We need a separate oil tank for our dry-sump aircraft piston engine, 3,000 a year. It hangs upright in the airframe's existing strap, which takes a round body 140 mm across. With the cowl on, the bay gives us 390 mm of height and that won't change. Nothing may stand out more than 110 mm from the tank's axis. Keep it under 3 kg dry. I'd like 3.7 litres at the full mark.

Oil comes back hot (up to 130 °C) and full of gas. The pump must get calm oil without air, and no engine debris over 1.5 mm, with the tank tilted up to 10 degrees. Cold starts go down to -30 °C, and the engine turns at up to 5,800 rpm, so everything gets shaken. The tank breathes to the outside, but it has to pass a 0.5 bar leak test. All hoses come from above: two returns on 3/4-16 UNF flare ends (AN-8, 37 degrees), the pump supply on 7/8-14 UNF (AN-10), a turbocharger return that screws into M10x1 with 9 mm of full thread at 17 Nm, and a vent hose that pushes 15 mm on to an 8 mm spigot. Mechanics do up the flare nuts to 25 Nm with one spanner and don't hold the other side.

Pilots check the level and top up by hand, and the filler mustn't shake open. At an oil change the mechanic drains the tank from below, opens it and washes out the whole inside with ordinary tools; the closures he undoes must take locking wire. It's a mid-priced product: cost matters, but not before reliability. We're a sheet-metal and welding shop with no brazing furnace, and the tooling has to pay for itself at this volume.

The designer's answer:

## How much oil the bay allows

1. **Height budget.** The cap and neck take 77 mm above the rim joint, and the drain 16.5 mm below the floor. A body 293 mm deep makes 386 mm in all. With an inside radius of 69 mm it holds about 4.2 litres up to the joint.

2. **Full mark at 3.3 litres, not 3.7.** Oil grows by about 7% on its way to 130 °C, and I allow 10% of gas in it. So 3.7 litres becomes 3.7 × 1.07 / 0.9 = 4.4 litres, which drowns the returns. From 3.3 litres, marked 62 mm under the joint, the hot level rises to about 20 mm under it. A 10 degree tilt lifts oil at the wall by 69 × tan 10° = 12 mm, still below the lowest return mouth at 3.5 mm under the joint. Reaching 3.7 litres would take about 32 mm more height. The bay won't grow, so I ask the buyer: will 3.3 litres do, or may the body be wider than 140 mm clear of the strap, at the cost of other shell tools? The low mark is at 2.8 litres.

## Opening it for washing

3. **A lid over the full width.** A welded tank with a small strainer port is cheaper, but nobody can reach the dirt on its floor. The lid carries all the ports, since the hoses come from above. The price is that they must come off before it lifts.

4. **One V clamp, not a ring of screws.** Screws would each need undoing and wiring at every oil change. A bought profile clamp has one lever and one wire. Its link passes 1.5 mm inside the lever's pivot, so band tension holds the lever shut. The lever lies along the band and reaches 100 mm from the axis; standing straight out, its 73 mm would pass the 110 mm limit. The rims' inner beads meet metal to metal, which fixes the 6 mm O-ring's squeeze at 1.2 mm, or 20%.

## Getting the gas out

5. **Tangential returns.** Both inlets point the same way round, into the 13.5 mm gap between wall and screen. A radial inlet would fire foam straight at the screen. The swirl sends oil outward and gas inward, and a ledge standing 2.4 mm in from the wall brakes it.

6. **Vent path.** Gas rises through large and small holes in an inner plate under the cover, then through windows in the filler well, to the vent nipple. The plate's holes and the windows are out of line, so oil splashed straight up meets metal. The six large holes are 17 mm wide, so that a 15 mm bottle brush can get into the space above; through 12 mm holes it could only be rinsed.

7. **Screen and pick-up.** The screen has 1,620 round holes of 1.2 mm: 1,832 mm², or 16 times the 12 mm suction bore. Slots of that width would give more area, but let long flakes through. If oil runs at 2 m/s in the bore, and the jets narrow to 0.6 of each hole, the hot level outside the screen stands (2 / (16 × 0.6))² / (2 × 9.81) = 0.002 m, or 2 mm, above that inside. The tilted oil has 20 - 12 - 3.5 = 4.5 mm left under the returns. The suction mouth is 13 mm above a dished partition and within 2 mm of the tank's axis, where tilt hardly changes the level. Heavy dirt falls through the 10 mm gap round the partition to the floor.

8. **A spring holds the screen.** A cross of spring steel under the partition presses the stack against the inner plate with an estimated 40 N, about nine times its weight. It takes up length errors and needs no fasteners. The screen is tacked to the partition and lifts it out; loose, the partition would have no handle and would have to be hooked out by its edge.

## Metal that bears a spanner

9. **Stainless 304 throughout the welded tank.** A nut at 25 Nm puts 89 MPa of shear in a 13 × 1.5 mm inlet tube, against 118 MPa at yield. A 1 mm wall would see 119 MPa. Welded aluminium of this section yields at roughly 60 MPa, so it loses in spite of its weight. Each inlet is welded to both cover and inner plate, which share the torque.

10. **1 mm shells and cover.** They weigh about 1.4 kg. At 1.5 mm they would add 0.7 kg and break the mass limit. Hoop stress at 0.5 bar is 0.05 × 69 / 1 = 3.5 MPa. The floor bends more: as a flat plate clamped at its edge it would see 0.75 × 0.05 × 69² / 1² = 179 MPa, against 205 at yield.

11. **Two shells.** One cup of full depth needs a blank about three times its diameter, and could not hold the ledge. Split, the lower cup needs 2.6 times and the upper sleeve can be spun.

12. **Straight suction tube.** The outlet leans 10 degrees in line with it, so a sawn 14 × 1 mm tube reaches the axis without a bend. A disc 85 mm under the joint stays it to the dipstick's guide tube and damps sloshing. I estimate its first mode in oil at 116 Hz, against 5,800 / 60 = 97 Hz.

## Filler, drain and seals

13. **Quarter-turn cap.** A screw cap takes several turns and relies on friction to stay shut. Here sprung lugs ride over a 0.3 mm hump on to lands. Three 0.5 mm leaves of stainless 301, bent 0.9 mm, pull the cap down with an estimated 130 N. The dipstick stands under the cap.

14. **Drain.** The floor falls 8 degrees to an M12 plug on a copper ring. The plug's tip stays below the floor's inner face, so it dams no oil.

15. **FKM seals.** Nitrile copes better with -30 °C, but hardens in oil at 130 °C.

## Making

- Lower shell: deep drawn in three stages with an anneal; it needs a generous corner (12 mm).
- Upper shell: spun on a split mandrel with its coned ledge, then trimmed.
- Cover, inner plate, neck, partition, cap shell and cap plate: pressed, with holes made after forming. The neck's cams and the cover holes that graze the shoulder are milled.
- Screen: punched flat, rolled, seam welded and polished.
- Fittings, bosses and nipple: turned from bar. Tubes: sawn.
- Disc and leaves: laser cut and tumbled. Partition spring: laser cut and formed.
- Dipstick: bent wire with a flattened, engraved blade. Cap gasket: die cut.
- Bought: clamp, O-ring, plug, copper ring and rivets.

## Assembly

1. Weld the nipple into the neck, and the fittings to their tubes.
2. In a jig, put the outlet and its tube through the cover. Add the inner plate, inlets, turbo boss, disc, guide tube and neck. TIG weld, doing the guide tube's top before the neck covers it.
3. Weld the drain boss into the lower shell, lap in the upper shell and weld the seam.
4. Wash, passivate and leak test both units.
5. Weld the cap plate into its shell; rivet the leaves on over the gasket.
6. Fit ring and plug. Spot weld the spring under the partition, tack the screen's foot on top with TIG and lower them in together, then the O-ring.
7. Lower the cover, close and wire the clamp, and add dipstick and cap.

## Check against the brief

| Target | Verdict |
| --- | --- |
| 3.7 litres at full mark | Missed: 3.3 litres |
| 140 mm strap | Met: 140 mm across below the lap; the lap itself is 141 mm |
| 390 mm height | Met: 386 mm, but the 4 mm left must cover tolerances and movement in the strap, which are still to be added up |
| 110 mm from axis | Met: 100 mm, lever shut |
| Under 3 kg dry | Met: about 2.7 kg, summed from the pieces |
| Debris over 1.5 mm | Met for grains and flakes: 1.2 mm round holes in screen and inner plate; a thin sliver can still pass end-on. The holes' flow at -30 °C has to be tested |
| Calm oil at 10 degrees | Pick-up stays covered. Returns stay clear by 4.5 - 2 = 2.5 mm at 10% of gas, but 11% lifts the oil by 3 mm: the gas has to be measured and the turbo stem shortened to suit. Gas separation to be tested |
| 130 °C and -30 °C | Hot: met by the materials. Cold: missed by common FKM, which stiffens and is rated to about -20 °C; both seals need a low-temperature grade, and that has to be tested |
| 5,800 rpm | To be tested: 116 Hz against 97 Hz is a modest margin, and harmonics of the engine's speed can still reach it: the second does at 116 × 60 / 2 = 3,480 rpm. The tube's stress there has to be worked out, and a lower stay added if it's too high |
| 0.5 bar | To be tested: pressure lifts the cap with 0.05 × π × 26² = 106 N, against 130 N |
| Hose ends and vent | Met: sizes as asked, all on the lid; the returns rise at only 30 degrees and the vent points sideways, so those hoses need elbows to stay within 110 mm; the supply needs a low one, as the bay leaves only 38 mm above its end. Elbows that fit these limits have yet to be found |
| 25 Nm, one spanner | Missed: below yield in the tube, but I expect about 0.15 degrees of lasting twist at the inlets. The cover needs a doubler welded on round each, its thickness and its outline on the curved shoulder worked out so that no twist stays. The outlet holds: 25,000 / (2π × 9² × 1) = 49 MPa in the cover, against 118 |
| 17 Nm turbo port | Met: 101 MPa in the stem, and 17,000 / (2π × 5.25² × 1) = 98 MPa in the cover if it bore all the torque, against 118 |
| Filler by hand, stays shut | Quarter turn, held by the hump; vibration to be tested |
| Drain, open, wash, wire | Met for draining, opening and wiring. Washing: the partition lifts out with the screen, and a bottle brush on a bent wire gets in between cover and inner plate, where no spot is more than 30 mm from a large hole's edge. How well it cleans the 6 mm gap under the filler well, and the corners behind the inlet tubes, has to be tested |
| No brazing | Met: permanent joints are welded or riveted |
| Cost and tooling | Not costed: the tools need quotes, to be spread over 3,000 tanks a year |

One more weak spot: lowered in dry, the partition can lodge aslant, even welded to the screen, and the mechanic must then push the screen upright before the cover goes on. The partition spring's heels need a new shape that lets it settle level.

To the buyer: the lists for making and assembly and the model that follows still show the cover without its doublers. They must be in, the spring's heels and the table's open points settled, and the tests in the table passed, before I release the tank. The capacity waits for your answer.

design.py (build123d, millimetres) builds the pieces and their assembly, and ends with product, the parts list, where each made piece names the folder of its shop programs. Its other words: bodies: what moves as one, the first standing still; joins: how the copies of a body hold; joints: a tree, each at 0 in the pose drawn; after: joints that move first; holds_by: the pair that keeps a setting, or hand, or load; lifts_off: kept on by its weight, or free to be pulled out; flexible: thin and springy; stops: copies that meet at the end of a range; loops: pins that close a linkage; order: each copy with the way it comes from, and how far; show: about six seconds of the product at work; stands: false if it is held, hung or bolted down; mounted: what a wall, door or bench holds; set: formed after fitting; comes_out: pulls right out; along: threaded on before the wire is fixed; bends: pressed aside as the other moves; part_of: the larger machine; yearly: how many are made in a year; spec: the ratings, loads, sizes and flows of such a product; turn: leaves its place by turning.

FILE: design.py
"""Oil tank of a dry-sump aircraft engine. Heights are measured from the plane where the two rims meet, angles from +x."""
from math import cos, hypot, radians, sin, sqrt, tan

from build123d import *

T = 1  # sheet of the tank and cap, and wall of the inner tubes
THICK, THIN = 1.5, 0.8  # neck, cap plate and inlet tubes; disc, partition spring and clamp band
LIGHT, SCREEN_T, LEAF_T = 0.6, 0.5, 0.5  # inner plate and partition; screen; the cap's leaves
PLAY, LAP_PLAY = 0.2, 0.6  # on the diameter, of welded joints and of the lap between the shells

# Body: the upper shell laps into the lower shell's mouth, and the two make the band
BODY_R, BODY_DEPTH, CORNER_R = 70, 285.5, 12
BAND_R, MOUTH_R = 70.3, 70.5
BAND_Z, SEAM_Z, MOUTH_Z = -73, -91, -105
FLOOR_SLOPE, FLOOR_FLAT_R = 8, 16  # the floor falls to the drain
LEDGE_Z, LEDGE_H, LEDGE_SLOPE = -107, 6, 15  # the lap ends in a coned ledge, which leads the partition past it

# Rims, for O-ring 145 x 6 and profile clamp 163; the beads meet when the cord is squeezed by 20%
ORING_D, CORD_D = 145, 6
CHANNEL_R, CHANNEL_H, FLANK_R, FLANK, RIM_R = 72.5, 2.4, 77.5, 20, 81

# Drain: M12x1.5 plug on a DIN 7603 ring 12 x 18
DRAIN_D, DRAIN_PITCH, PLUG_L, PLUG_AF, PLUG_HEAD = 12, 1.5, 12, 17, 5
RING_D, RING_T, THREAD_CHAMFER = 18, 1.5, 0.3  # the ring is 2 thick until the plug crushes it
BOSS_D, BOSS_H, BOSS_WAIST_D, BOSS_FLANGE_T, BOSS_SPIGOT_D = 28, 10, 20, 2, 16
LOCK_WIRE_D = 2  # a hole in the plug's head, and the wire's anchor in the boss's lower flange

# Cover
DOME_SLOPE, SHOULDER_R, SHOULDER_Z, SHOULDER_ROUND = 15, 64.5, 12.5, 13
WELL_Z, WELL_ROUND = 5, 2  # floor of the filler well
WINDOW_D, WINDOW_R, WINDOWS = 7, 22, 8  # pass fresh oil down and gas up
BLEED_A, BLEED_Z, BLEED_D = 110, 15, 5  # through well and neck: vents the dome, and lets air out while oil is poured in

# Inner plate: shuts the screen's top and shields the vent; its wall centres the screen, and the returns pass through its flange
INNER_Z, INNER_TOP, INNER_ROUND, INNER_R = -2.5, 6.5, 3, 66.6
PORT_R, PORT_W, PORT_L = 60.25, 9, 22  # under each inlet tube, outside the screen
GAS_FIELDS, GAS_GRID = 4, (2.4, 3, 3, 7)  # fields of holes in the flange, as small as the screen's: they vent the return side at any level
FILL_D, FILL_R, FILLS = 17, 42.5, 6  # let a bottle brush in; out of line with the well's windows

# Filler neck; its lip turns down into a skirt, whose lower edge is the bayonet's cam. In its own frame the locked lugs lie on x
NECK_A, NECK_R, NECK_TOP, BEAD_R, LIP_SLOPE, SKIRT_R = 110, 29, 56, 3, 34, 21
NOTCH_R, NOTCH_W, NOTCH_PLAY, NOTCH_ROUND = 25, 13.3, 0.3, 2.2
LOCK_TURN, LAND_Z, STOP_H = 90, 51, 3  # the skirt's deep part stops the lugs at both ends of their turn
LAND_D, LAND_R = 10, 19.2  # each land is a round pocket under the skirt
LAND_END, HUMP_AS, HUMP_H, RAMP_END, RAMP_H = 13, (18, 25), 0.3, 73, 2.2  # the lugs ride over a hump and click on to the lands

# Vent nipple, for 8 mm hose
VENT_A, VENT_Z, VENT_D, VENT_L, VENT_BORE = 290, 43, 8, 15, 5
VENT_BEAD_D, VENT_BEAD_L, VENT_LEAD_L = 8.8, 4, 2.5
VENT_SPIGOT_D, VENT_SPIGOT_L = 7, 2

# Turbocharger return port, M10x1, 17 Nm; its stem is welded to both the cover and the inner plate
TURBO_A, TURBO_R, TURBO_TOP = 140, 61.5, 32.5
TURBO_D, TURBO_HEAD, TURBO_L, TURBO_STEM_D, TURBO_BORE = 14, 16, 36, 10.5, 7.5
TURBO_THREAD, TURBO_PITCH, TURBO_DEPTH = 10, 1, 9
TAP_LEAD = 3  # the thread runs out below its full depth

# Flare fittings, SAE J514 / AN with a 37 degree cone; tubes and seams bear the nut's 25 Nm without a second spanner
FLARE, HEX_H, HEX_CHAMFER = 37, 4.5, 15
RELIEF_L = 2.65  # room for the threading tool
# AN-8, 3/4-16 UNF
INLET = dict(thread=19.05, pitch=25.4 / 16, length=16.7, nose=16.6, nose_l=6.4, tip=10.8, bore=9.9, af=21, tube=13, socket=4, spigot=0)
OUTLET = dict(thread=22.23, pitch=25.4 / 14, length=19.3, nose=19.5, nose_l=6.8, tip=13.7, bore=12.3, af=24, tube=14, socket=8, spigot=6)
SPIGOT_D = 18  # passes through the cover
INLET_AS, INLET_R, INLET_Z, INLET_RISE = (320, 50), 59.5, 8.5, 30  # where each tube's axis is tangent
INLET_OUT = 32  # from there to the hexagon
OUTLET_A, OUTLET_R, OUTLET_LEAN = 230, 49, 10  # in line with the suction tube, which ends on the tank's axis

# Inner pieces
SUCTION_L, GUIDE_D, DISC_D, DISC_Z = 293, 10, 106, -85
SCREEN_D, SEAM_GAP = 111, 0.1
SEAT_PLAY, SEAT_ROUND = 0.25, 1.2  # each end of the screen slips over a step and beds on the radius at its foot
HOLE_D, HOLE_PITCH, HOLE_ROWS, HOLE_COLUMNS, HOLE_MARGIN = 1.2, 9.6, 27, 60, 8  # round, to stop flakes
PARTITION_R, STEP_H, DISH_Z, DISH_FLAT_R = 59, 6, -3, 14
WEEP_D = HOLE_D  # drains the dish, and passes nothing that the screen would stop

# Partition spring: four arms stand in the floor's corner, and press partition and screen up against the inner plate with 40 N
ARM_W, ARM_ROOT, ARM_R, ARM_BEND_R, HUB_ROUND = 16, 14, 63, 3.2, 4
ARM_DROOP, ARM_FREE = 4, 5  # as fitted, and how much further the free arms are bent
TOE_RISE, TOE_L = 75, 6  # turned up, so that no cut edge meets the tank

# Dipstick
DIP_A, WIRE_D, WIRE_BEND_R = 50, 3.5, 5.25
HANDLE_W, HANDLE_H, LEG_L, BLADE_Z = 32, 39, 42, -16
FLAT_L, FLAT_DEPTH = 12, 0.5  # the handle's flat is milled, not coined
TIP_Z, TIP_W, POINT_L = -115, 1.5, 8  # the point finds the guide tube
MARK_ZS, MARK_DEPTH = (-62, -96), 0.25  # at 3.3 and 2.8 litres, so that hot, frothy oil stays under the returns

# Cap; its heights are measured from the underside of the shell's flat ring
CAP_R, SKIRT_H, CROWN_R, CROWN_STEP, CROWN_H = 32.25, 7.5, 28.25, 2.5, 6.5
GRIP_L, GRIP_W, GRIP_H, GRIP_DRAFT, GRIP_ARCH_R, GRIP_ROUND = 53, 14, 17.5, 9, 140, 3.5
PLATE_RIM, PLATE_FLAT_R = 6, 8  # the plate's rim centres the cap on the neck
GASKET_OD, GASKET_ID, GASKET_T, SQUEEZE = 57, 40, 2, 0.25  # 55 Shore A; drawn free, half its squeeze in each face
LUG_R, LUG_W, LUG_L, SPRING_W, SPRING_MIDDLE = 24.7, 8, 5, 30, 16
LEAVES, LEAF_BEND = 3, 0.9  # the leaves are drawn free; the lands bend them this far, and they pull the cap down with 130 N
RIVET_D, RIVET_HOLE, RIVET_PITCH = 3.2, 3.3, 8  # two rivets, so that the leaves turn with the cap

# Profile clamp; in its own frame the gap lies on +x
CLAMP_A, CLAMP_R, CLAMP_LIP_R, CLAMP_GAP = 50, 82, 75.5, 3
HOOK, PIVOT, TRUNNION = (91.5, 16), (91.5, -16), (89.5, -27)  # the link passes 1.5 inside the pivot
PIN_D, PIN_HOLE, HOOK_L, EAR_Z = 4, 4.1, 11, 3.5
LEVER_H, LEVER_EYE_R, LEVER_R, LEVER_END, LEVER_SWING = 12, 4.5, 93, -56, 100
SAFETY_R, SAFETY_A, SAFETY_W = 87, -46, 5  # a locking wire goes through the shut lever and an eye on the band


def polar(r, angle):
    return r * cos(radians(angle)), r * sin(radians(angle))


def dome_z(r):
    """Height of the cover's underside on its cone."""
    return SHOULDER_Z + (SHOULDER_R - r) * tan(radians(DOME_SLOPE))


def flank_z(r):
    """Height of the rim's underside on its flank."""
    return CHANNEL_H - (r - FLANK_R) * tan(radians(FLANK))


FLOOR_Z = -BODY_DEPTH - (BODY_R - FLOOR_FLAT_R) * tan(radians(FLOOR_SLOPE))
CORNER_Z = -BODY_DEPTH + CORNER_R * tan(radians(45 - FLOOR_SLOPE / 2))
LAP_R = MOUTH_R - 2 * T - LAP_PLAY / 2
LOCK_WIRE_R = (BOSS_D + BOSS_WAIST_D) / 4
HEEL_R, ARM_DROP = ARM_BEND_R + THIN, (ARM_R - ARM_ROOT) * tan(radians(ARM_DROOP))
HEEL_X, HEEL_RISE = polar(HEEL_R / cos(radians((TOE_RISE + ARM_DROOP) / 2)), 90 + (TOE_RISE - ARM_DROOP) / 2)  # from an arm's corner to its heel's centre
HUB_Z = CORNER_Z - sqrt((CORNER_R - T - HEEL_R) ** 2 - (hypot(ARM_R + HEEL_X, ARM_W / 2) - BODY_R + CORNER_R) ** 2) - HEEL_RISE + ARM_DROP
SHELF_Z = HUB_Z + THIN + LIGHT - DISH_Z
STEP_R, SEAT_LIFT = SCREEN_D / 2 - SCREEN_T - SEAT_PLAY, SEAT_ROUND - sqrt(SEAT_ROUND**2 - (SEAT_ROUND - SEAT_PLAY) ** 2)
SCREEN_H = INNER_TOP - LIGHT - SHELF_Z - 2 * SEAT_LIFT
WELL_R = NECK_R + PLAY / 2
NECK_FOOT = WELL_Z + WELL_ROUND
LIP_APEX = NECK_TOP + BEAD_R * (1 / tan(radians(45 - LIP_SLOPE / 2)) - 1)
HEX_IN, HEX_UP = polar(OUTLET["af"] / sqrt(3), OUTLET_LEAN)  # the outlet's inner corner stands on the dome
OUTLET_Z = dome_z(OUTLET_R - HEX_IN) + T / cos(radians(DOME_SLOPE)) - HEX_UP
INLET_IN = (INLET_Z - INNER_TOP) / sin(radians(INLET_RISE))  # the tubes' mitred ends are pushed home on the inner plate's flange, and welded to it
INLET_L = INLET_IN + INLET_OUT + INLET["socket"]
GUIDE_L = WELL_Z - DISC_Z + 2
HANDLE_Z, BLADE_W, BLADE_T = WELL_Z + LEG_L, 1.96 * WIRE_D, 0.4 * WIRE_D
CAP_Z = NECK_TOP + GASKET_T - SQUEEZE + THICK
PLATE_R = CAP_R - T - THICK - PLAY / 2
PLATE_DEPTH = CAP_Z - THICK - LAND_Z - LEAF_BEND
SPRING_Z = -THICK - PLATE_DEPTH - LEAVES * LEAF_T
RIVETS = [(0, side * RIVET_PITCH / 2) for side in (-1, 1)]
SAFETY = polar(SAFETY_R, SAFETY_A)
INLETS = [Rot(0, 0, a) * Pos(INLET_R, 0, INLET_Z) * Rot(INLET_RISE - 90, 0, 0) for a in INLET_AS]
SUCTION = Rot(0, 0, OUTLET_A) * Pos(OUTLET_R, 0, OUTLET_Z) * Rot(0, OUTLET_LEAN, 0)
VENT = Rot(0, 0, VENT_A - NECK_A) * Pos(NECK_R, 0, VENT_Z) * Rot(0, 90, 0)  # in the neck's frame, as is the next
BLEED = Rot(0, 0, BLEED_A - NECK_A) * Pos(NECK_R, 0, BLEED_Z) * Rot(0, 90, 0)
STANDING, HANGING = (Align.CENTER, Align.CENTER, Align.MIN), (Align.CENTER, Align.CENTER, Align.MAX)

# Skins of the round pressings: (r, z, corner radius) along one face, with the metal to its left
RIM = [(CHANNEL_R, 0, 2), (CHANNEL_R + 1.5, CHANNEL_H, 1.5), (FLANK_R, CHANNEL_H, 3), (RIM_R, flank_z(RIM_R))]
LOWER_SKIN = [(0, FLOOR_Z), (FLOOR_FLAT_R, FLOOR_Z, 10), (BODY_R, -BODY_DEPTH, CORNER_R),
              (BODY_R, MOUTH_Z - 1.5, 3), (MOUTH_R, MOUTH_Z, 3), (MOUTH_R, SEAM_Z)]
UPPER_SKIN = [*((r, -z, *corner) for r, z, *corner in reversed(RIM)), (BODY_R - T, 0, 2),
              (BODY_R - T, BAND_Z + 0.5, 2), (BAND_R - T, BAND_Z - 0.5, 2),
              (BAND_R - T, SEAM_Z + 1.3, 2), (LAP_R, SEAM_Z, 2), (LAP_R, LEDGE_Z + LEDGE_H, 4),
              (LAP_R - (LEDGE_H + 3) * tan(radians(LEDGE_SLOPE)), LEDGE_Z - 3)]
COVER_SKIN = [(0, WELL_Z - T), (WELL_R + T, WELL_Z - T, WELL_ROUND + T), (WELL_R + T, dome_z(WELL_R + T), 2),
              (SHOULDER_R, SHOULDER_Z, SHOULDER_ROUND), (BODY_R - T, 0, 2.5), *RIM]
INNER_SKIN = [(0, INNER_Z), (STEP_R, INNER_Z, INNER_ROUND), (STEP_R, INNER_TOP - LIGHT, SEAT_ROUND), (INNER_R, INNER_TOP - LIGHT)]
NECK_SKIN = [(NECK_R, NECK_FOOT), (NECK_R, LIP_APEX, BEAD_R),
             (SKIRT_R, LIP_APEX - (NECK_R - SKIRT_R) * tan(radians(LIP_SLOPE)), BEAD_R), (SKIRT_R, LAND_Z - STOP_H)]
PARTITION_SKIN = [(PARTITION_R, 0), (STEP_R, 0, SEAT_ROUND), (STEP_R, STEP_H, 2), (STEP_R - 4.5, STEP_H, 3), (DISH_FLAT_R, DISH_Z, 30), (0, DISH_Z)]
PLATE_SKIN = [(0, -PLATE_DEPTH), (PLATE_FLAT_R, -PLATE_DEPTH, 4), (GASKET_ID / 2 - 1.5, -3, 3), (GASKET_ID / 2 - 0.5, 0, 1.5),
              (PLATE_R, 0, 1.5), (PLATE_R, -PLATE_RIM)]
# The cam's flanks as (angle, height, skew): land to hump, and hump to notch; the first one's lines lean with the pocket's edge, the second one's the other way
CAM_R, SKEW = SKIRT_R + THICK / 2, 37
CAM = [(LAND_END, LAND_Z, -SKEW), (HUMP_AS[0], LAND_Z - HUMP_H, -SKEW),
       *((HUMP_AS[1] + (RAMP_END - HUMP_AS[1]) * i / 4, LAND_Z - HUMP_H + (HUMP_H + RAMP_H) * i / 4, SKEW) for i in range(5))]


def sheet_section(skin, thickness):
    with BuildSketch(Plane.XZ) as section:
        with BuildLine():
            FilletPolyline([p[:2] for p in skin], radius=[p[2] for p in skin[1:-1]])
            offset(amount=thickness, side=Side.LEFT)
        make_face()
    return section.sketch


def turned_section(*corners):
    with BuildSketch(Plane.XZ) as section:
        Polygon(*corners, align=None)
    return section.sketch


def make_lower_shell():
    with BuildPart() as shell:
        revolve(sheet_section(LOWER_SKIN, T), Axis.Z)
        with Locations((0, 0, FLOOR_Z)):
            Hole((BOSS_SPIGOT_D + PLAY) / 2)
    return shell.part


def make_upper_shell():
    with BuildPart() as shell:
        revolve(sheet_section(UPPER_SKIN, T), Axis.Z)
        split(bisect_by=Plane.XY.offset(LEDGE_Z))
    return shell.part


def make_drain_boss():
    with BuildPart() as boss:
        Cylinder(BOSS_WAIST_D / 2, BOSS_H, align=HANGING)
        with Locations((0, 0, 0), (0, 0, BOSS_FLANGE_T - BOSS_H)):
            Cylinder(BOSS_D / 2, BOSS_FLANGE_T, align=HANGING)
        Cylinder(BOSS_SPIGOT_D / 2, T, align=STANDING)
        Hole(DRAIN_D / 2)
        chamfer(boss.edges().group_by(Axis.Z)[0], THREAD_CHAMFER)
        with Locations((LOCK_WIRE_R, 0, -BOSS_H)):
            Hole(LOCK_WIRE_D / 2, BOSS_H / 2)
    return boss.part


def make_drain_plug():
    with BuildPart() as plug:
        with BuildSketch():
            RegularPolygon(PLUG_AF / 2, 6, major_radius=False)
        extrude(amount=-PLUG_HEAD)
        revolve(turned_section((0, 0), (PLUG_AF, 0), (PLUG_AF / 2 - 0.5, -PLUG_HEAD), (0, -PLUG_HEAD)), Axis.Z, mode=Mode.INTERSECT)
        Cylinder(DRAIN_D / 2, PLUG_L, align=STANDING)
        chamfer(plug.edges().group_by(Axis.Z)[-1], 1)
        with Locations(Rot(0, 0, 60) * Pos(0, 0, -PLUG_HEAD / 2) * Rot(90, 0, 0)):
            Hole(LOCK_WIRE_D / 2)
    return plug.part


def make_sealing_ring():
    with BuildPart() as ring:
        with BuildSketch():
            Circle(RING_D / 2)
            Circle(DRAIN_D / 2 + 0.1, mode=Mode.SUBTRACT)
        extrude(amount=RING_T)
        fillet(ring.edges().filter_by(GeomType.CIRCLE), 0.4)
    return ring.part


def make_partition():
    with BuildPart() as partition:
        revolve(sheet_section(PARTITION_SKIN, LIGHT), Axis.Z)
        Hole(WEEP_D / 2)
    return partition.part


def make_partition_spring():
    toe_x, toe_z = polar(TOE_L, TOE_RISE)
    arm = [(ARM_ROOT, 0, ARM_BEND_R), (ARM_R, -ARM_DROP, HEEL_R), (ARM_R + toe_x, toe_z - ARM_DROP)]
    with BuildPart() as spring:
        extrude(sheet_section([(-x, *rest) for x, *rest in reversed(arm)] + arm, THIN), amount=ARM_W / 2, both=True)
        add(spring.part.rotate(Axis.Z, 90))
        fillet(spring.edges().filter_by(Axis.Z), HUB_ROUND)
        Hole(WEEP_D)
    return spring.part


def make_screen():
    pitch = 360 / HOLE_COLUMNS
    with BuildPart() as screen:
        with BuildSketch():
            Circle(SCREEN_D / 2)
            Circle(SCREEN_D / 2 - SCREEN_T, mode=Mode.SUBTRACT)
            Rectangle(SCREEN_D, SEAM_GAP, align=(Align.MIN, Align.CENTER), mode=Mode.SUBTRACT)  # welded seam
        extrude(amount=SCREEN_H)
        with Locations([(0, 0, HOLE_MARGIN + row * HOLE_PITCH) for row in range(HOLE_ROWS)]):
            with PolarLocations(SCREEN_D / 2, HOLE_COLUMNS, start_angle=pitch / 2):
                Cylinder(HOLE_D / 2, 4 * SCREEN_T, rotation=(0, 90, 0), mode=Mode.SUBTRACT)
    return screen.part


def make_o_ring():
    with BuildPart() as ring:
        Torus((ORING_D + CORD_D) / 2, CORD_D / 2)
    return ring.part


def make_cover():
    with BuildPart() as cover:
        revolve(sheet_section(COVER_SKIN, T), Axis.Z)
        Cylinder(RIM_R, 2 * NECK_TOP, mode=Mode.INTERSECT)
        Hole((GUIDE_D + PLAY) / 2)
        with PolarLocations(WINDOW_R, WINDOWS):
            Hole(WINDOW_D / 2)
        with Locations(Rot(0, 0, NECK_A) * BLEED):
            Cylinder(BLEED_D / 2, 4 * THICK, mode=Mode.SUBTRACT)
        with Locations(SUCTION):
            Hole((SPIGOT_D + PLAY) / 2)
        with Locations(polar(TURBO_R, TURBO_A)):
            Hole((TURBO_STEM_D + PLAY) / 2)
        with Locations(INLETS):
            Cylinder((INLET["tube"] + PLAY) / 2, 2 * INLET_OUT, mode=Mode.SUBTRACT)
    return cover.part


def inner_ports():
    with BuildSketch() as ports:
        with Locations([Rot(0, 0, a) * Pos(PORT_R, -INLET_IN * cos(radians(INLET_RISE))) for a in INLET_AS]):
            Ellipse(PORT_W / 2, PORT_L / 2)
        with PolarLocations(PORT_R, GAS_FIELDS, start_angle=TURBO_A + 180 / GAS_FIELDS):
            with GridLocations(*GAS_GRID):
                Circle(HOLE_D / 2)
    return ports.sketch


def make_inner_plate():
    with BuildPart() as plate:
        revolve(sheet_section(INNER_SKIN, LIGHT), Axis.Z)
        extrude(inner_ports(), amount=INNER_TOP + 1, mode=Mode.SUBTRACT)
        Hole((GUIDE_D + PLAY) / 2)
        with PolarLocations(FILL_R, FILLS, start_angle=OUTLET_A + 180 / FILLS):
            Hole(FILL_D / 2)
        with Locations(SUCTION):
            Hole((OUTLET["tube"] + PLAY) / 2)
        with Locations(polar(TURBO_R, TURBO_A)):
            Hole((TURBO_STEM_D + PLAY) / 2)
    return plate.part

def make_filler_neck():
    with BuildPart() as cam:
        for angle, z, skew in [(0, LAND_Z, 0), *CAM]:
            with BuildSketch(Rot(0, 0, angle) * Pos(CAM_R, 0, z) * Rot(0, 0, skew) * Rot(90, 0, 0)), Locations((-THICK, 0)):
                Rectangle(3 * THICK, 2 * STOP_H, align=(Align.MIN, Align.MAX))
        loft(ruled=True)
        with Locations((LAND_R, 0, LAND_Z)):
            Cylinder(LAND_D / 2, 2 * STOP_H, align=HANGING)
        with BuildSketch(Rot(0, 0, LOCK_TURN)) as notch:  # at the end of the opening turn, the lug meets its square side
            with Locations((0, LUG_W / 2 + NOTCH_PLAY)):
                Rectangle(NECK_R, NOTCH_W, align=(Align.MIN, Align.MAX))
            Circle(NOTCH_R, mode=Mode.INTERSECT)
            fillet(notch.vertices().sort_by(Axis.X)[-2:], NOTCH_ROUND)
        extrude(amount=NECK_TOP)
    with BuildPart() as neck:
        revolve(sheet_section(NECK_SKIN, THICK), Axis.Z)
        with Locations(Rot(0, 0, 0), Rot(0, 0, 180)):
            add(cam.part, mode=Mode.SUBTRACT)
        with Locations(VENT):
            Cylinder((VENT_SPIGOT_D + PLAY) / 2, 4 * THICK, mode=Mode.SUBTRACT)
        with Locations(BLEED):
            Cylinder(BLEED_D / 2, 4 * THICK, mode=Mode.SUBTRACT)
    return neck.part


def make_vent_nipple():
    r, bead = VENT_D / 2, VENT_BEAD_D / 2
    with BuildPart() as nipple:
        revolve(turned_section((VENT_BORE / 2, -VENT_SPIGOT_L), (VENT_SPIGOT_D / 2, -VENT_SPIGOT_L), (VENT_SPIGOT_D / 2, 0), (r, 0),
                               (r, VENT_L - VENT_BEAD_L - 1), (bead, VENT_L - VENT_BEAD_L), (bead, VENT_L - VENT_LEAD_L),
                               (r - 0.5, VENT_L), (VENT_BORE / 2, VENT_L)), Axis.Z)
    return nipple.part

def make_turbo_boss():
    r, stem, core = TURBO_D / 2, TURBO_STEM_D / 2, (TURBO_THREAD - TURBO_PITCH) / 2
    with BuildPart() as boss:
        revolve(turned_section((TURBO_THREAD / 2, 0), (r, 0), (r, -TURBO_HEAD), (stem, -TURBO_HEAD - 0.5), (stem, -TURBO_L),
                               (TURBO_BORE / 2, -TURBO_L), (TURBO_BORE / 2, 0.55 - TURBO_HEAD), (core, 1 - TURBO_HEAD),
                               (core, -TURBO_DEPTH - TAP_LEAD), (TURBO_THREAD / 2, -TURBO_DEPTH - TAP_LEAD)), Axis.Z)
        chamfer(boss.edges().group_by(Axis.Z)[-1], THREAD_CHAMFER)
    return boss.part


def flare_fitting(thread, pitch, length, nose, nose_l, tip, bore, af, tube, socket, spigot):
    """Male flare end over a hexagon whose underside is z = 0, with a socket for the tube."""
    top, run_out, crest = HEX_H + length, HEX_H + RELIEF_L, (thread - nose) / 2
    with BuildPart() as fitting:
        with BuildSketch():
            RegularPolygon(af / 2, 6, major_radius=False)
        extrude(amount=HEX_H)
        revolve(turned_section((0, 0), (af / 2 + HEX_H / tan(radians(HEX_CHAMFER)), 0), (af / 2, HEX_H), (0, HEX_H)), Axis.Z, mode=Mode.INTERSECT)
        revolve(turned_section((0, HEX_H), (nose / 2, HEX_H), (nose / 2, run_out), (thread / 2, run_out),
                               (thread / 2, top - nose_l - crest), (nose / 2, top - nose_l),
                               (nose / 2, top - (nose - tip) / 2 / tan(radians(FLARE))), (tip / 2, top), (0, top)), Axis.Z)
        if spigot:
            Cylinder(SPIGOT_D / 2, spigot, align=HANGING)
        with Locations(Pos(0, 0, -spigot) * Rot(180, 0, 0)):
            CounterBoreHole(bore / 2, (tube + PLAY) / 2, socket)
    return fitting.part


def make_inlet_fitting():
    return flare_fitting(**INLET)


def make_outlet_fitting():
    return flare_fitting(**OUTLET)


def straight_tube(d, wall, start, end):
    with BuildPart() as tube:
        with BuildSketch(Plane.XY.offset(start)):
            Circle(d / 2)
            Circle(d / 2 - wall, mode=Mode.SUBTRACT)
        extrude(amount=end - start)
    return tube.part


def make_inlet_tube():
    with BuildPart() as tube:
        add(straight_tube(INLET["tube"], THICK, -INLET["tube"], INLET_L))
        split(bisect_by=Plane.XY.rotated((90 - INLET_RISE, 0, 0)))
    return tube.part


def make_guide_tube():
    return straight_tube(GUIDE_D, T, -GUIDE_L, 0)


def make_suction_tube():
    return straight_tube(OUTLET["tube"], T, -SUCTION_L, 0)


def make_baffle_disc():
    with BuildPart() as disc:
        with BuildSketch():
            Circle(DISC_D / 2)
            Circle((GUIDE_D + PLAY) / 2, mode=Mode.SUBTRACT)
            with Locations((OUTLET_R - (OUTLET_Z - DISC_Z) * tan(radians(OUTLET_LEAN)), 0)):
                SlotCenterToCenter(0.5, OUTLET["tube"] + PLAY, mode=Mode.SUBTRACT)  # close to the leaning tube, and welded all round
        extrude(amount=THIN)
    return disc.part


def make_dipstick():
    half, low, taper_top = HANDLE_W / 2, HANDLE_Z - HANDLE_H, BLADE_Z + 1.2 * WIRE_D
    with BuildPart() as stick:
        with BuildLine(Plane.XZ):
            FilletPolyline((0, taper_top), (0, low), (half, low), (half, HANDLE_Z), (-half, HANDLE_Z), (-half, WELL_Z), radius=WIRE_BEND_R)
        with BuildSketch(Plane.XY.offset(taper_top)):
            Circle(WIRE_D / 2)
        sweep()
        with BuildSketch(Plane.XY.offset(taper_top)):
            Circle(WIRE_D / 2)
        with BuildSketch(Plane.XY.offset(BLADE_Z)) as blade:
            SlotOverall(BLADE_W, BLADE_T)
        loft()
        extrude(blade.sketch, amount=TIP_Z - BLADE_Z)
        with BuildSketch(Plane.XZ):
            Polygon((TIP_W / 2, TIP_Z), (BLADE_W / 2, TIP_Z), (BLADE_W / 2, TIP_Z + POINT_L), align=None)
            mirror(about=Plane.YZ)
        extrude(amount=BLADE_T, both=True, mode=Mode.SUBTRACT)
        with Locations((0, -WIRE_D / 2, HANDLE_Z)):
            Box(FLAT_L, 2 * FLAT_DEPTH, 2 * WIRE_D, mode=Mode.SUBTRACT)
        with Locations([(0, -BLADE_T / 2, z) for z in MARK_ZS]):
            Box(2 * BLADE_W, MARK_DEPTH * sqrt(2), MARK_DEPTH * sqrt(2), rotation=(45, 0, 0), mode=Mode.SUBTRACT)
    return stick.part


def cap_form(inset):
    """The cap as a solid, to its outer face (inset 0) or its inner one (inset T)."""
    ring, crown, step = T - inset, CROWN_R - inset, CROWN_STEP - inset
    with BuildPart() as grip:
        with BuildSketch():
            SlotOverall(GRIP_L - 2 * inset, GRIP_W - 2 * inset)
        extrude(amount=GRIP_H + 1, taper=GRIP_DRAFT)
        with Locations((0, 0, GRIP_H - GRIP_ARCH_R)):
            Cylinder(GRIP_ARCH_R - inset, 2 * GRIP_W, rotation=(90, 0, 0), mode=Mode.INTERSECT)
        fillet(grip.faces().sort_by(Axis.Z)[-1].edges(), GRIP_ROUND - inset)
    with BuildPart() as cap:
        with BuildSketch(Plane.XZ):
            with BuildLine():
                FilletPolyline((CAP_R - inset, -SKIRT_H), (CAP_R - inset, ring), (crown + 1, ring), (crown, step), radius=(2 - inset, 0.5 + inset))
                TangentArc((0, CROWN_H - inset), (crown, step), tangent=(1, 0))
                Polyline((0, CROWN_H - inset), (0, -SKIRT_H), (CAP_R - inset, -SKIRT_H))
            make_face()
        revolve(axis=Axis.Z)
        add(grip.part)
        fillet(cap.edges(Select.NEW), 0.7 + inset)
    return cap.part


def make_cap_shell():
    with BuildPart() as shell:
        add(cap_form(0))
        add(cap_form(T), mode=Mode.SUBTRACT)
    return shell.part


def make_cap_plate():
    with BuildPart() as plate:
        revolve(sheet_section(PLATE_SKIN, THICK), Axis.Z)
        with Locations(RIVETS):
            Hole(RIVET_HOLE / 2)
    return plate.part


def make_cap_spring():
    with BuildPart() as spring:
        with BuildSketch():
            with BuildLine():
                FilletPolyline((0, SPRING_W / 2), (SPRING_MIDDLE / 2, SPRING_W / 2), (LUG_R - LUG_L, LUG_W / 2), (LUG_R, LUG_W / 2), (LUG_R, 0),
                               radius=(5, 5, NOTCH_ROUND))
                mirror(about=Plane.XZ)
                mirror(about=Plane.YZ)
            make_face()
            Circle(LUG_R, mode=Mode.INTERSECT)
            with Locations(RIVETS):
                Circle(RIVET_HOLE / 2, mode=Mode.SUBTRACT)
        extrude(amount=LEAF_T)
    return spring.part


def make_cap_gasket():
    with BuildPart() as gasket:
        with BuildSketch():
            Circle(GASKET_OD / 2)
            Circle(GASKET_ID / 2, mode=Mode.SUBTRACT)
        extrude(amount=GASKET_T)
    return gasket.part


def make_cap_rivet():
    """Blind rivet as set, head down."""
    r, back = RIVET_D / 2, THICK + LEAVES * LEAF_T
    with BuildPart() as rivet:
        revolve(turned_section((0, -1.1), (2, -1.1), (3.35, -0.45), (3.35, 0), (r, 0), (r, back),
                               (2.3, back), (2.3, back + 1.3), (r, back + 4), (0, back + 4)), Axis.Z)
    return rivet.part


def make_clamp_band():
    """The V band, with the open hook on one end and the lever's bracket on the other."""
    lip, root = [flank_z(r) + T / cos(radians(FLANK)) for r in (CLAMP_LIP_R, CLAMP_R)]
    vee = [(CLAMP_LIP_R, lip), (CLAMP_R, root, 0.5), (CLAMP_R, -root, 0.5), (CLAMP_LIP_R, -lip)]
    with BuildPart() as band:
        with BuildSketch() as brackets:
            for (x, y), side, reach in ((HOOK, 1, HOOK_L), (PIVOT, -1, PIN_D)):
                Polygon((CLAMP_R, CLAMP_GAP * side), (x + PIN_D, y - PIN_D * side), (x + PIN_D, y + reach * side),
                        (CLAMP_R - 8, y + (reach + 9) * side), align=None)
            fillet(brackets.vertices().group_by(Axis.X)[-1], 1.5)
            Circle(CLAMP_R + THIN / 2, mode=Mode.SUBTRACT)
        extrude(amount=EAR_Z + T, both=True)
        with BuildSketch():
            Circle(2 * CLAMP_R)
            Circle(CLAMP_R + THIN + T, mode=Mode.SUBTRACT)
        extrude(amount=EAR_Z, both=True, mode=Mode.SUBTRACT)
        with BuildSketch():
            SlotCenterPoint((HOOK[0], HOOK[1] + HOOK_L), HOOK, PIN_HOLE)
        extrude(amount=LEVER_H, both=True, mode=Mode.SUBTRACT)
        with Locations(Pos(*PIVOT, EAR_Z), Pos(*PIVOT, -EAR_Z) * Rot(180, 0, 0)):
            Cylinder(PIN_D / 2, LEVER_H / 2 + 1 - EAR_Z, align=STANDING)
        with BuildSketch():  # the locking wire's eye
            SlotCenterPoint(polar(CLAMP_R, SAFETY_A), SAFETY, SAFETY_W)
            Circle(CLAMP_R + THIN / 2, mode=Mode.SUBTRACT)
            with Locations(SAFETY):
                Circle(LOCK_WIRE_D / 2, mode=Mode.SUBTRACT)
        extrude(amount=T, both=True)
        revolve(sheet_section(vee, THIN), Axis.Z)
        Box(2 * CLAMP_R, CLAMP_GAP, LEVER_H, align=(Align.MIN, Align.CENTER, Align.CENTER), mode=Mode.SUBTRACT)
    return band.part


def make_clamp_lever():
    (x, y), eye = PIVOT, LEVER_EYE_R
    heel, tip = CLAMP_R + THIN, polar(LEVER_R, LEVER_END)
    with BuildPart() as lever:
        with BuildSketch() as plan:
            with BuildLine():
                ThreePointArc((x - eye, y), (x, y + eye), (x + eye, y))
                Line((x + eye, y), (x + eye, TRUNNION[1]))
                RadiusArc((x + eye, TRUNNION[1]), polar(LEVER_R, -30), 40)
                RadiusArc(polar(LEVER_R, -30), tip, LEVER_R)
                Line(tip, polar(heel, LEVER_END))
                RadiusArc(polar(heel, LEVER_END), (x - eye, y), -LEVER_R)
            make_face()
            fillet(plan.vertices().sort_by_distance((*tip, 0))[0], 4)
        extrude(amount=LEVER_H / 2, both=True)
        with BuildSketch():  # the channel: open at the pivot's end
            add(plan.sketch)
            offset(amount=-T)
            with BuildLine():
                Polyline((0, 0), polar(LEVER_R - 3, LEVER_END + 3), polar(LEVER_R - 3, -25), (x + 10, TRUNNION[1] - 6), (x + 10, 0), close=True)
            make_face()
        extrude(amount=LEVER_H / 2 - T, both=True, mode=Mode.SUBTRACT)
        with Locations(PIVOT, TRUNNION):
            Hole(PIN_HOLE / 2)
        with Locations(SAFETY):
            Hole(LOCK_WIRE_D / 2)
    return lever.part


def make_clamp_link():
    """Runs from the lever's trunnion to the cross pin that lies in the hook."""
    # The thread that sets its length, and with it the band's tension, is left out
    with BuildPart() as link:
        with Locations(HOOK, TRUNNION):
            Cylinder(PIN_D / 2, LEVER_H + 2)
        fillet(link.edges().filter_by(GeomType.CIRCLE), 0.8)
        with BuildSketch():
            SlotCenterPoint((Vector(HOOK) + Vector(TRUNNION)) / 2, HOOK, PIN_D + 2)
        extrude(amount=EAR_Z - 0.5, both=True)
    return link.part


RIM_Z = PLUG_HEAD + RING_T + BOSS_H - FLOOR_Z
TANK = Pos(0, 0, RIM_Z)
CAP = TANK * Pos(0, 0, CAP_Z)
CLAMP = TANK * Rot(0, 0, CLAMP_A)
NECK = TANK * Rot(0, 0, NECK_A)
LUGS = CAP * Rot(0, 0, NECK_A)
DRAW_OFF = TANK * SUCTION
TURBO = TANK * Pos(*polar(TURBO_R, TURBO_A), TURBO_TOP)

if __name__ == "__main__":
    inlet_tube, inlet_fitting, leaf, rivet = make_inlet_tube(), make_inlet_fitting(), make_cap_spring(), make_cap_rivet()
    assembly = Compound(children=[
        TANK * make_lower_shell(),  # Lower shell-1
        TANK * make_upper_shell(),  # Upper shell-1
        TANK * Pos(0, 0, FLOOR_Z) * make_drain_boss(),  # Drain boss-1
        Pos(0, 0, PLUG_HEAD) * make_sealing_ring(),  # Sealing ring-1
        Pos(0, 0, PLUG_HEAD) * make_drain_plug(),  # Drain plug-1
        TANK * Pos(0, 0, HUB_Z) * make_partition_spring(),  # Partition spring-1
        TANK * Pos(0, 0, SHELF_Z) * make_partition(),  # Partition-1
        TANK * Pos(0, 0, SHELF_Z + SEAT_LIFT) * make_screen(),  # Screen-1
        TANK * make_o_ring(),  # O-ring-1
        TANK * make_cover(),  # Cover-1
        TANK * make_inner_plate(),  # Inner plate-1
        NECK * make_filler_neck(),  # Filler neck-1
        NECK * VENT * make_vent_nipple(),  # Vent nipple-1
        TURBO * make_turbo_boss(),  # Turbo boss-1
        *[TANK * place * Pos(0, 0, -INLET_IN) * inlet_tube for place in INLETS],  # Inlet tube
        *[TANK * place * Pos(0, 0, INLET_OUT) * inlet_fitting for place in INLETS],  # Inlet fitting
        DRAW_OFF * make_outlet_fitting(),  # Outlet fitting-1
        DRAW_OFF * Pos(0, 0, OUTLET["socket"] - OUTLET["spigot"]) * make_suction_tube(),  # Suction tube-1
        TANK * Pos(0, 0, WELL_Z) * make_guide_tube(),  # Guide tube-1
        TANK * Rot(0, 0, OUTLET_A) * Pos(0, 0, DISC_Z) * make_baffle_disc(),  # Baffle disc-1
        TANK * Rot(0, 0, DIP_A) * make_dipstick(),  # Dipstick-1
        CAP * make_cap_shell(),  # Cap shell-1
        LUGS * Pos(0, 0, -THICK) * make_cap_plate(),  # Cap plate-1
        CAP * Pos(0, 0, SQUEEZE / 2 - THICK - GASKET_T) * make_cap_gasket(),  # Cap gasket-1
        *[LUGS * Pos(0, 0, SPRING_Z + n * LEAF_T) * leaf for n in reversed(range(LEAVES))],  # Cap spring
        *[LUGS * Pos(x, y, SPRING_Z) * rivet for x, y in RIVETS],  # Cap rivet
        CLAMP * make_clamp_band(),  # Clamp band-1
        CLAMP * make_clamp_lever(),  # Clamp lever-1
        CLAMP * make_clamp_link(),  # Clamp link-1
    ])


def at(place, *point):
    return list((place * Pos(*point)).position)


def way(place, *vector):
    return list((place * Pos(*vector)).position - place.position)


def stainless(folder, finish="stainless steel"):
    return {"folder": folder, "material": "stainless steel 304", "finish": finish}


GREY = "#787878 matt stainless steel"
SPRING_STRIP = {"material": "stainless spring steel 301", "finish": "stainless steel", "flexible": True}
BOUGHT_STAINLESS = {"material": "stainless steel 304", "finish": "stainless steel"}
PROFILE_CLAMP = {"bought": "profile clamp 163, V band with over-centre lever and adjustable link", **BOUGHT_STAINLESS}
UP, DOWN = [0, 0, 1], [0, 0, -1]
LEAF_COPIES = [f"Cap spring-{n + 1}" for n in range(LEAVES)]
INLET_MOUTHS = [at(TANK * place, 0, 0, INLET_OUT) for place in INLETS]
OUTLET_MOUTH = at(DRAW_OFF, 0, 0, OUTLET["length"])

product = {
    "name": "Engine oil tank assembly",
    "yearly": 3000,
    "part_of": "aircraft engine",
    "stands": False,
    "mounted": ["Lower shell-1"],  # in the airframe's strap
    "pieces": {
        "Lower shell": stainless("lower_shell", GREY),
        "Upper shell": stainless("upper_shell", GREY),
        "Drain boss": stainless("drain_boss"),
        "Partition": stainless("partition"),
        "Partition spring": {"folder": "partition_spring", **SPRING_STRIP},
        "Screen": stainless("screen"),
        "Cover": stainless("cover", GREY),
        "Inner plate": stainless("inner_plate", GREY),
        "Filler neck": stainless("filler_neck", GREY),
        "Vent nipple": stainless("vent_nipple"),
        "Turbo boss": stainless("turbo_boss", GREY),
        "Inlet tube": stainless("inlet_tube", GREY),
        "Inlet fitting": stainless("inlet_fitting"),
        "Outlet fitting": stainless("outlet_fitting"),
        "Suction tube": stainless("suction_tube", GREY),
        "Guide tube": stainless("guide_tube", GREY),
        "Baffle disc": stainless("baffle_disc", GREY),
        "Dipstick": stainless("dipstick", GREY),
        "Cap shell": stainless("cap_shell"),
        "Cap plate": stainless("cap_plate"),
        "Cap spring": {"folder": "cap_spring", **SPRING_STRIP},
        "Cap gasket": {"folder": "cap_gasket", "material": "rubber FKM", "finish": "black rubber"},
        "Cap rivet": {"bought": "closed-end blind rivet 3.2 x 8, dome, stainless A2, grip 2 to 3.5", **BOUGHT_STAINLESS, "grams": 0.6, "set": True},
        "O-ring": {"bought": "ORING 145x6", "material": "rubber FKM"},
        "Sealing ring": {"bought": "sealing ring DIN 7603 C 12 x 18, copper", "material": "copper", "finish": "copper", "grams": 1.5},
        "Drain plug": {"bought": "hexagon drain plug M12x1.5 x 12, stainless A2, drilled for locking wire", **BOUGHT_STAINLESS, "grams": 20,
                       "threads": [{"male": True, "d": DRAIN_D, "pitch": DRAIN_PITCH, "from": [0, 0, 0], "to": [0, 0, PLUG_L]}]},
        "Clamp band": {**PROFILE_CLAMP, "flexible": True, "grams": 68},
        "Clamp lever": {**PROFILE_CLAMP, "grams": 16},
        "Clamp link": {**PROFILE_CLAMP, "grams": 14},
    },
    "bodies": {
        "tank": ["Lower shell-1"],
        "cap": ["Cap shell-1", "Cap plate-1", "Cap gasket-1", *LEAF_COPIES, "Cap rivet-1", "Cap rivet-2"],
        "dipstick": ["Dipstick-1"],
        "plug": ["Drain plug-1", "Sealing ring-1"],  # the ring only lies on the plug's head, and need not turn with it
        "lever": ["Clamp lever-1"],
        "link": ["Clamp link-1"],
    },

    "joins": [
        ["Upper shell-1", "Lower shell-1", "weld"],  # TIG, round the lap
        ["Drain boss-1", "Lower shell-1", "weld"],  # TIG, round the flange
        ["Vent nipple-1", "Filler neck-1", "weld"],  # TIG in a jig, as is all of the cover
        *[[f"Inlet fitting-{n}", f"Inlet tube-{n}", "weld"] for n in (1, 2)],
        ["Suction tube-1", "Outlet fitting-1", "weld"],
        *[[copy, "Cover-1", "weld"] for copy in ("Inlet tube-1", "Inlet tube-2", "Outlet fitting-1", "Turbo boss-1", "Guide tube-1", "Filler neck-1")],
        *[["Inner plate-1", copy, "weld"] for copy in ("Cover-1", "Turbo boss-1", "Suction tube-1", "Guide tube-1")],  # to the cover by tacks, and a 55 stitch beside each port
        *[[f"Inlet tube-{n}", "Inner plate-1", "weld"] for n in (1, 2)],  # from below, round the port's ends and outer side: the plate shares the nut's torque
        *[["Baffle disc-1", copy, "weld"] for copy in ("Guide tube-1", "Suction tube-1")],
        ["Partition spring-1", "Partition-1", "weld"],  # four spots in the hub
        ["Cap plate-1", "Cap shell-1", "weld"],  # TIG, round the flush rims
        *[[f"Cap rivet-{n}", "Cap plate-1", "stake"] for n in (1, 2)],  # blind rivets, set by their mandrels into the cap's shut hollow
        ["Clamp band-1", "Cover-1", "clamp"],
        ["Clamp band-1", "Upper shell-1", "clamp"],
        ["Partition spring-1", "Lower shell-1", "rests"],
        ["Screen-1", "Partition-1", "weld"],  # four TIG tacks round the screen's foot
    ],
    "joints": [
        {"name": "cap", "type": "turn-slide", "on": "tank", "moves": "cap", "at": at(CAP, 0, 0, 0), "axis": UP, "range": {"turn": [0, LOCK_TURN], "slide": [0, 200]},
         "comes_out": True, "holds_by": ["Cap spring-1", "Filler neck-1"]},  # the lugs are sprung in behind the humps
        {"name": "dip", "type": "slide", "on": "tank", "moves": "dipstick", "at": at(TANK, 0, 0, 0), "axis": UP, "range": [0, 170], "comes_out": True, "lifts_off": True,
         "after": {"cap.turn": LOCK_TURN, "cap.slide": 200}},
        # The locking wire that holds the plug is twisted on at each refit, and is left out
        {"name": "drain", "type": "screw", "on": "tank", "moves": "plug", "at": [0, 0, PLUG_HEAD], "axis": DOWN, "pitch": DRAIN_PITCH, "range": [0, 3600], "comes_out": True},
        # The lever's locking wire is left out too. The range ends where the link leaves its hook; the lever then swings on to about 150 and the band springs open
        {"name": "clamp", "type": "hinge", "on": "tank", "moves": "lever", "at": at(CLAMP, *PIVOT, 0), "axis": UP, "range": [0, LEVER_SWING],
         "holds_by": ["Clamp link-1", "Clamp band-1"]},
        {"name": "link", "type": "hinge", "on": "lever", "moves": "link", "at": at(CLAMP, *TRUNNION, 0), "axis": UP},
    ],
    "stops": [*[{"joint": "cap.turn", "at": end, "between": [LEAF_COPIES[-1], "Filler neck-1"]} for end in (0, LOCK_TURN)],
              {"joint": "clamp", "at": 0, "between": ["Clamp lever-1", "Clamp band-1"]},
              {"joint": "dip", "at": 0, "between": ["Dipstick-1", "Cover-1"]}],
    "bends": [[copy, "Filler neck-1"] for copy in LEAF_COPIES],
    "loops": [{"between": ["tank", "link"], "type": "slot", "at": at(CLAMP, *HOOK, 0), "axis": UP, "along": way(CLAMP, 0, 1, 0)}],

    "order": [
        {"group": "neck", "steps": [
            {"put": ["Filler neck-1"]},
            {"put": ["Vent nipple-1"], "from": way(NECK * VENT, 0, 0, 1), "travel": 10}]},
        *[{"group": f"inlet {n}", "steps": [
            {"put": [f"Inlet tube-{n}"]},
            {"put": [f"Inlet fitting-{n}"], "from": way(place, 0, 0, 1), "travel": 10}]} for n, place in enumerate(INLETS, 1)],
        {"group": "outlet", "steps": [
            {"put": ["Suction tube-1"]},
            {"put": ["Outlet fitting-1"], "from": way(SUCTION, 0, 0, 1), "travel": 15}]},
        {"group": "cover", "steps": [
            {"put": ["Cover-1"]},
            {"put": ["@outlet"], "from": way(SUCTION, 0, 0, 1), "travel": 310},
            {"put": ["Inner plate-1"], "from": way(SUCTION, 0, 0, -1), "travel": 300},
            *[{"put": [f"@inlet {n}"], "from": way(place, 0, 0, 1), "travel": 60} for n, place in enumerate(INLETS, 1)],
            {"put": ["Turbo boss-1"], "from": UP, "travel": 40},
            {"put": ["Baffle disc-1"], "from": way(SUCTION, 0, 0, -1), "travel": 220},
            {"put": ["Guide tube-1"], "from": UP, "travel": 150},
            {"put": ["@neck"], "from": UP, "travel": 40}]},
        {"group": "partition", "steps": [
            {"put": ["Partition-1"]},
            {"put": ["Partition spring-1"], "from": DOWN, "travel": 15},
            {"put": ["Screen-1"], "from": UP, "travel": 15}]},
        {"group": "cap", "steps": [
            {"put": ["Cap shell-1"]},
            {"put": ["Cap plate-1"], "from": DOWN, "travel": 15},
            {"put": ["Cap gasket-1"], "from": DOWN, "travel": 15},
            *[{"put": [copy], "from": DOWN, "travel": 15} for copy in LEAF_COPIES],
            {"put": ["Cap rivet-1", "Cap rivet-2"], "from": DOWN, "travel": 15}]},
        {"put": ["Lower shell-1"]},
        {"put": ["Drain boss-1"], "from": DOWN, "travel": 15},
        {"put": ["Upper shell-1"], "from": UP, "travel": 30},
        {"put": ["Sealing ring-1"], "from": DOWN, "travel": 10},
        {"put": ["Drain plug-1"], "from": DOWN, "travel": 20},
        {"put": ["@partition"], "from": UP, "travel": 300},
        {"put": ["O-ring-1"], "from": UP, "travel": 15},
        {"put": ["@cover"], "from": UP, "travel": 290},
        {"put": ["Clamp band-1", "Clamp lever-1", "Clamp link-1"], "from": DOWN, "travel": 330},  # goes on unhooked and spread, and is then shut
        {"put": ["Dipstick-1"], "from": UP, "travel": 180},
        {"put": ["@cap"], "turn": {"at": at(CAP, 0, 0, 0), "axis": UP, "angle": LOCK_TURN}, "from": UP, "travel": 20},
    ],
    "spec": {
        "use": "aircraft", "celsius": [-30, 130],
        "mates": [["Turbo boss-1", "M10x1"], ["Inlet fitting-1", "3/4-16 UNF"], ["Inlet fitting-2", "3/4-16 UNF"], ["Outlet fitting-1", "7/8-14 UNF"]],
        "loads": [{"in": "Lower shell-1", "bar": 0.5}, {"joint": "drain", "newton_metres": 25}],
        "flows": [
            *[{"of": "oil", "bar": 0.5, "in": mouth, "out": OUTLET_MOUTH} for mouth in (*INLET_MOUTHS, at(TURBO, 0, 0, -2))],
            {"of": "air", "bar": 0.5, "in": INLET_MOUTHS[0], "out": at(NECK * VENT, 0, 0, VENT_L - 2), "bore": VENT_BORE},
        ],
    },
    "show": [
        {"move": {"cap.turn": LOCK_TURN}, "seconds": 0.6},
        {"move": {"cap.slide": 145}, "seconds": 0.7},
        {"move": {"cap.turn": 0, "dip": 112, "drain": 3600}, "seconds": 1.6},
        {"move": {"cap.turn": LOCK_TURN, "dip": 0, "drain": 0}, "seconds": 1},
        {"move": {"cap.slide": 0}, "seconds": 0.6},
        {"move": {"cap.turn": 0}, "seconds": 0.5},
        {"move": {"clamp": LEVER_SWING}, "seconds": 0.7},
        {"move": {"clamp": 0}, "seconds": 0.6},
    ],
}
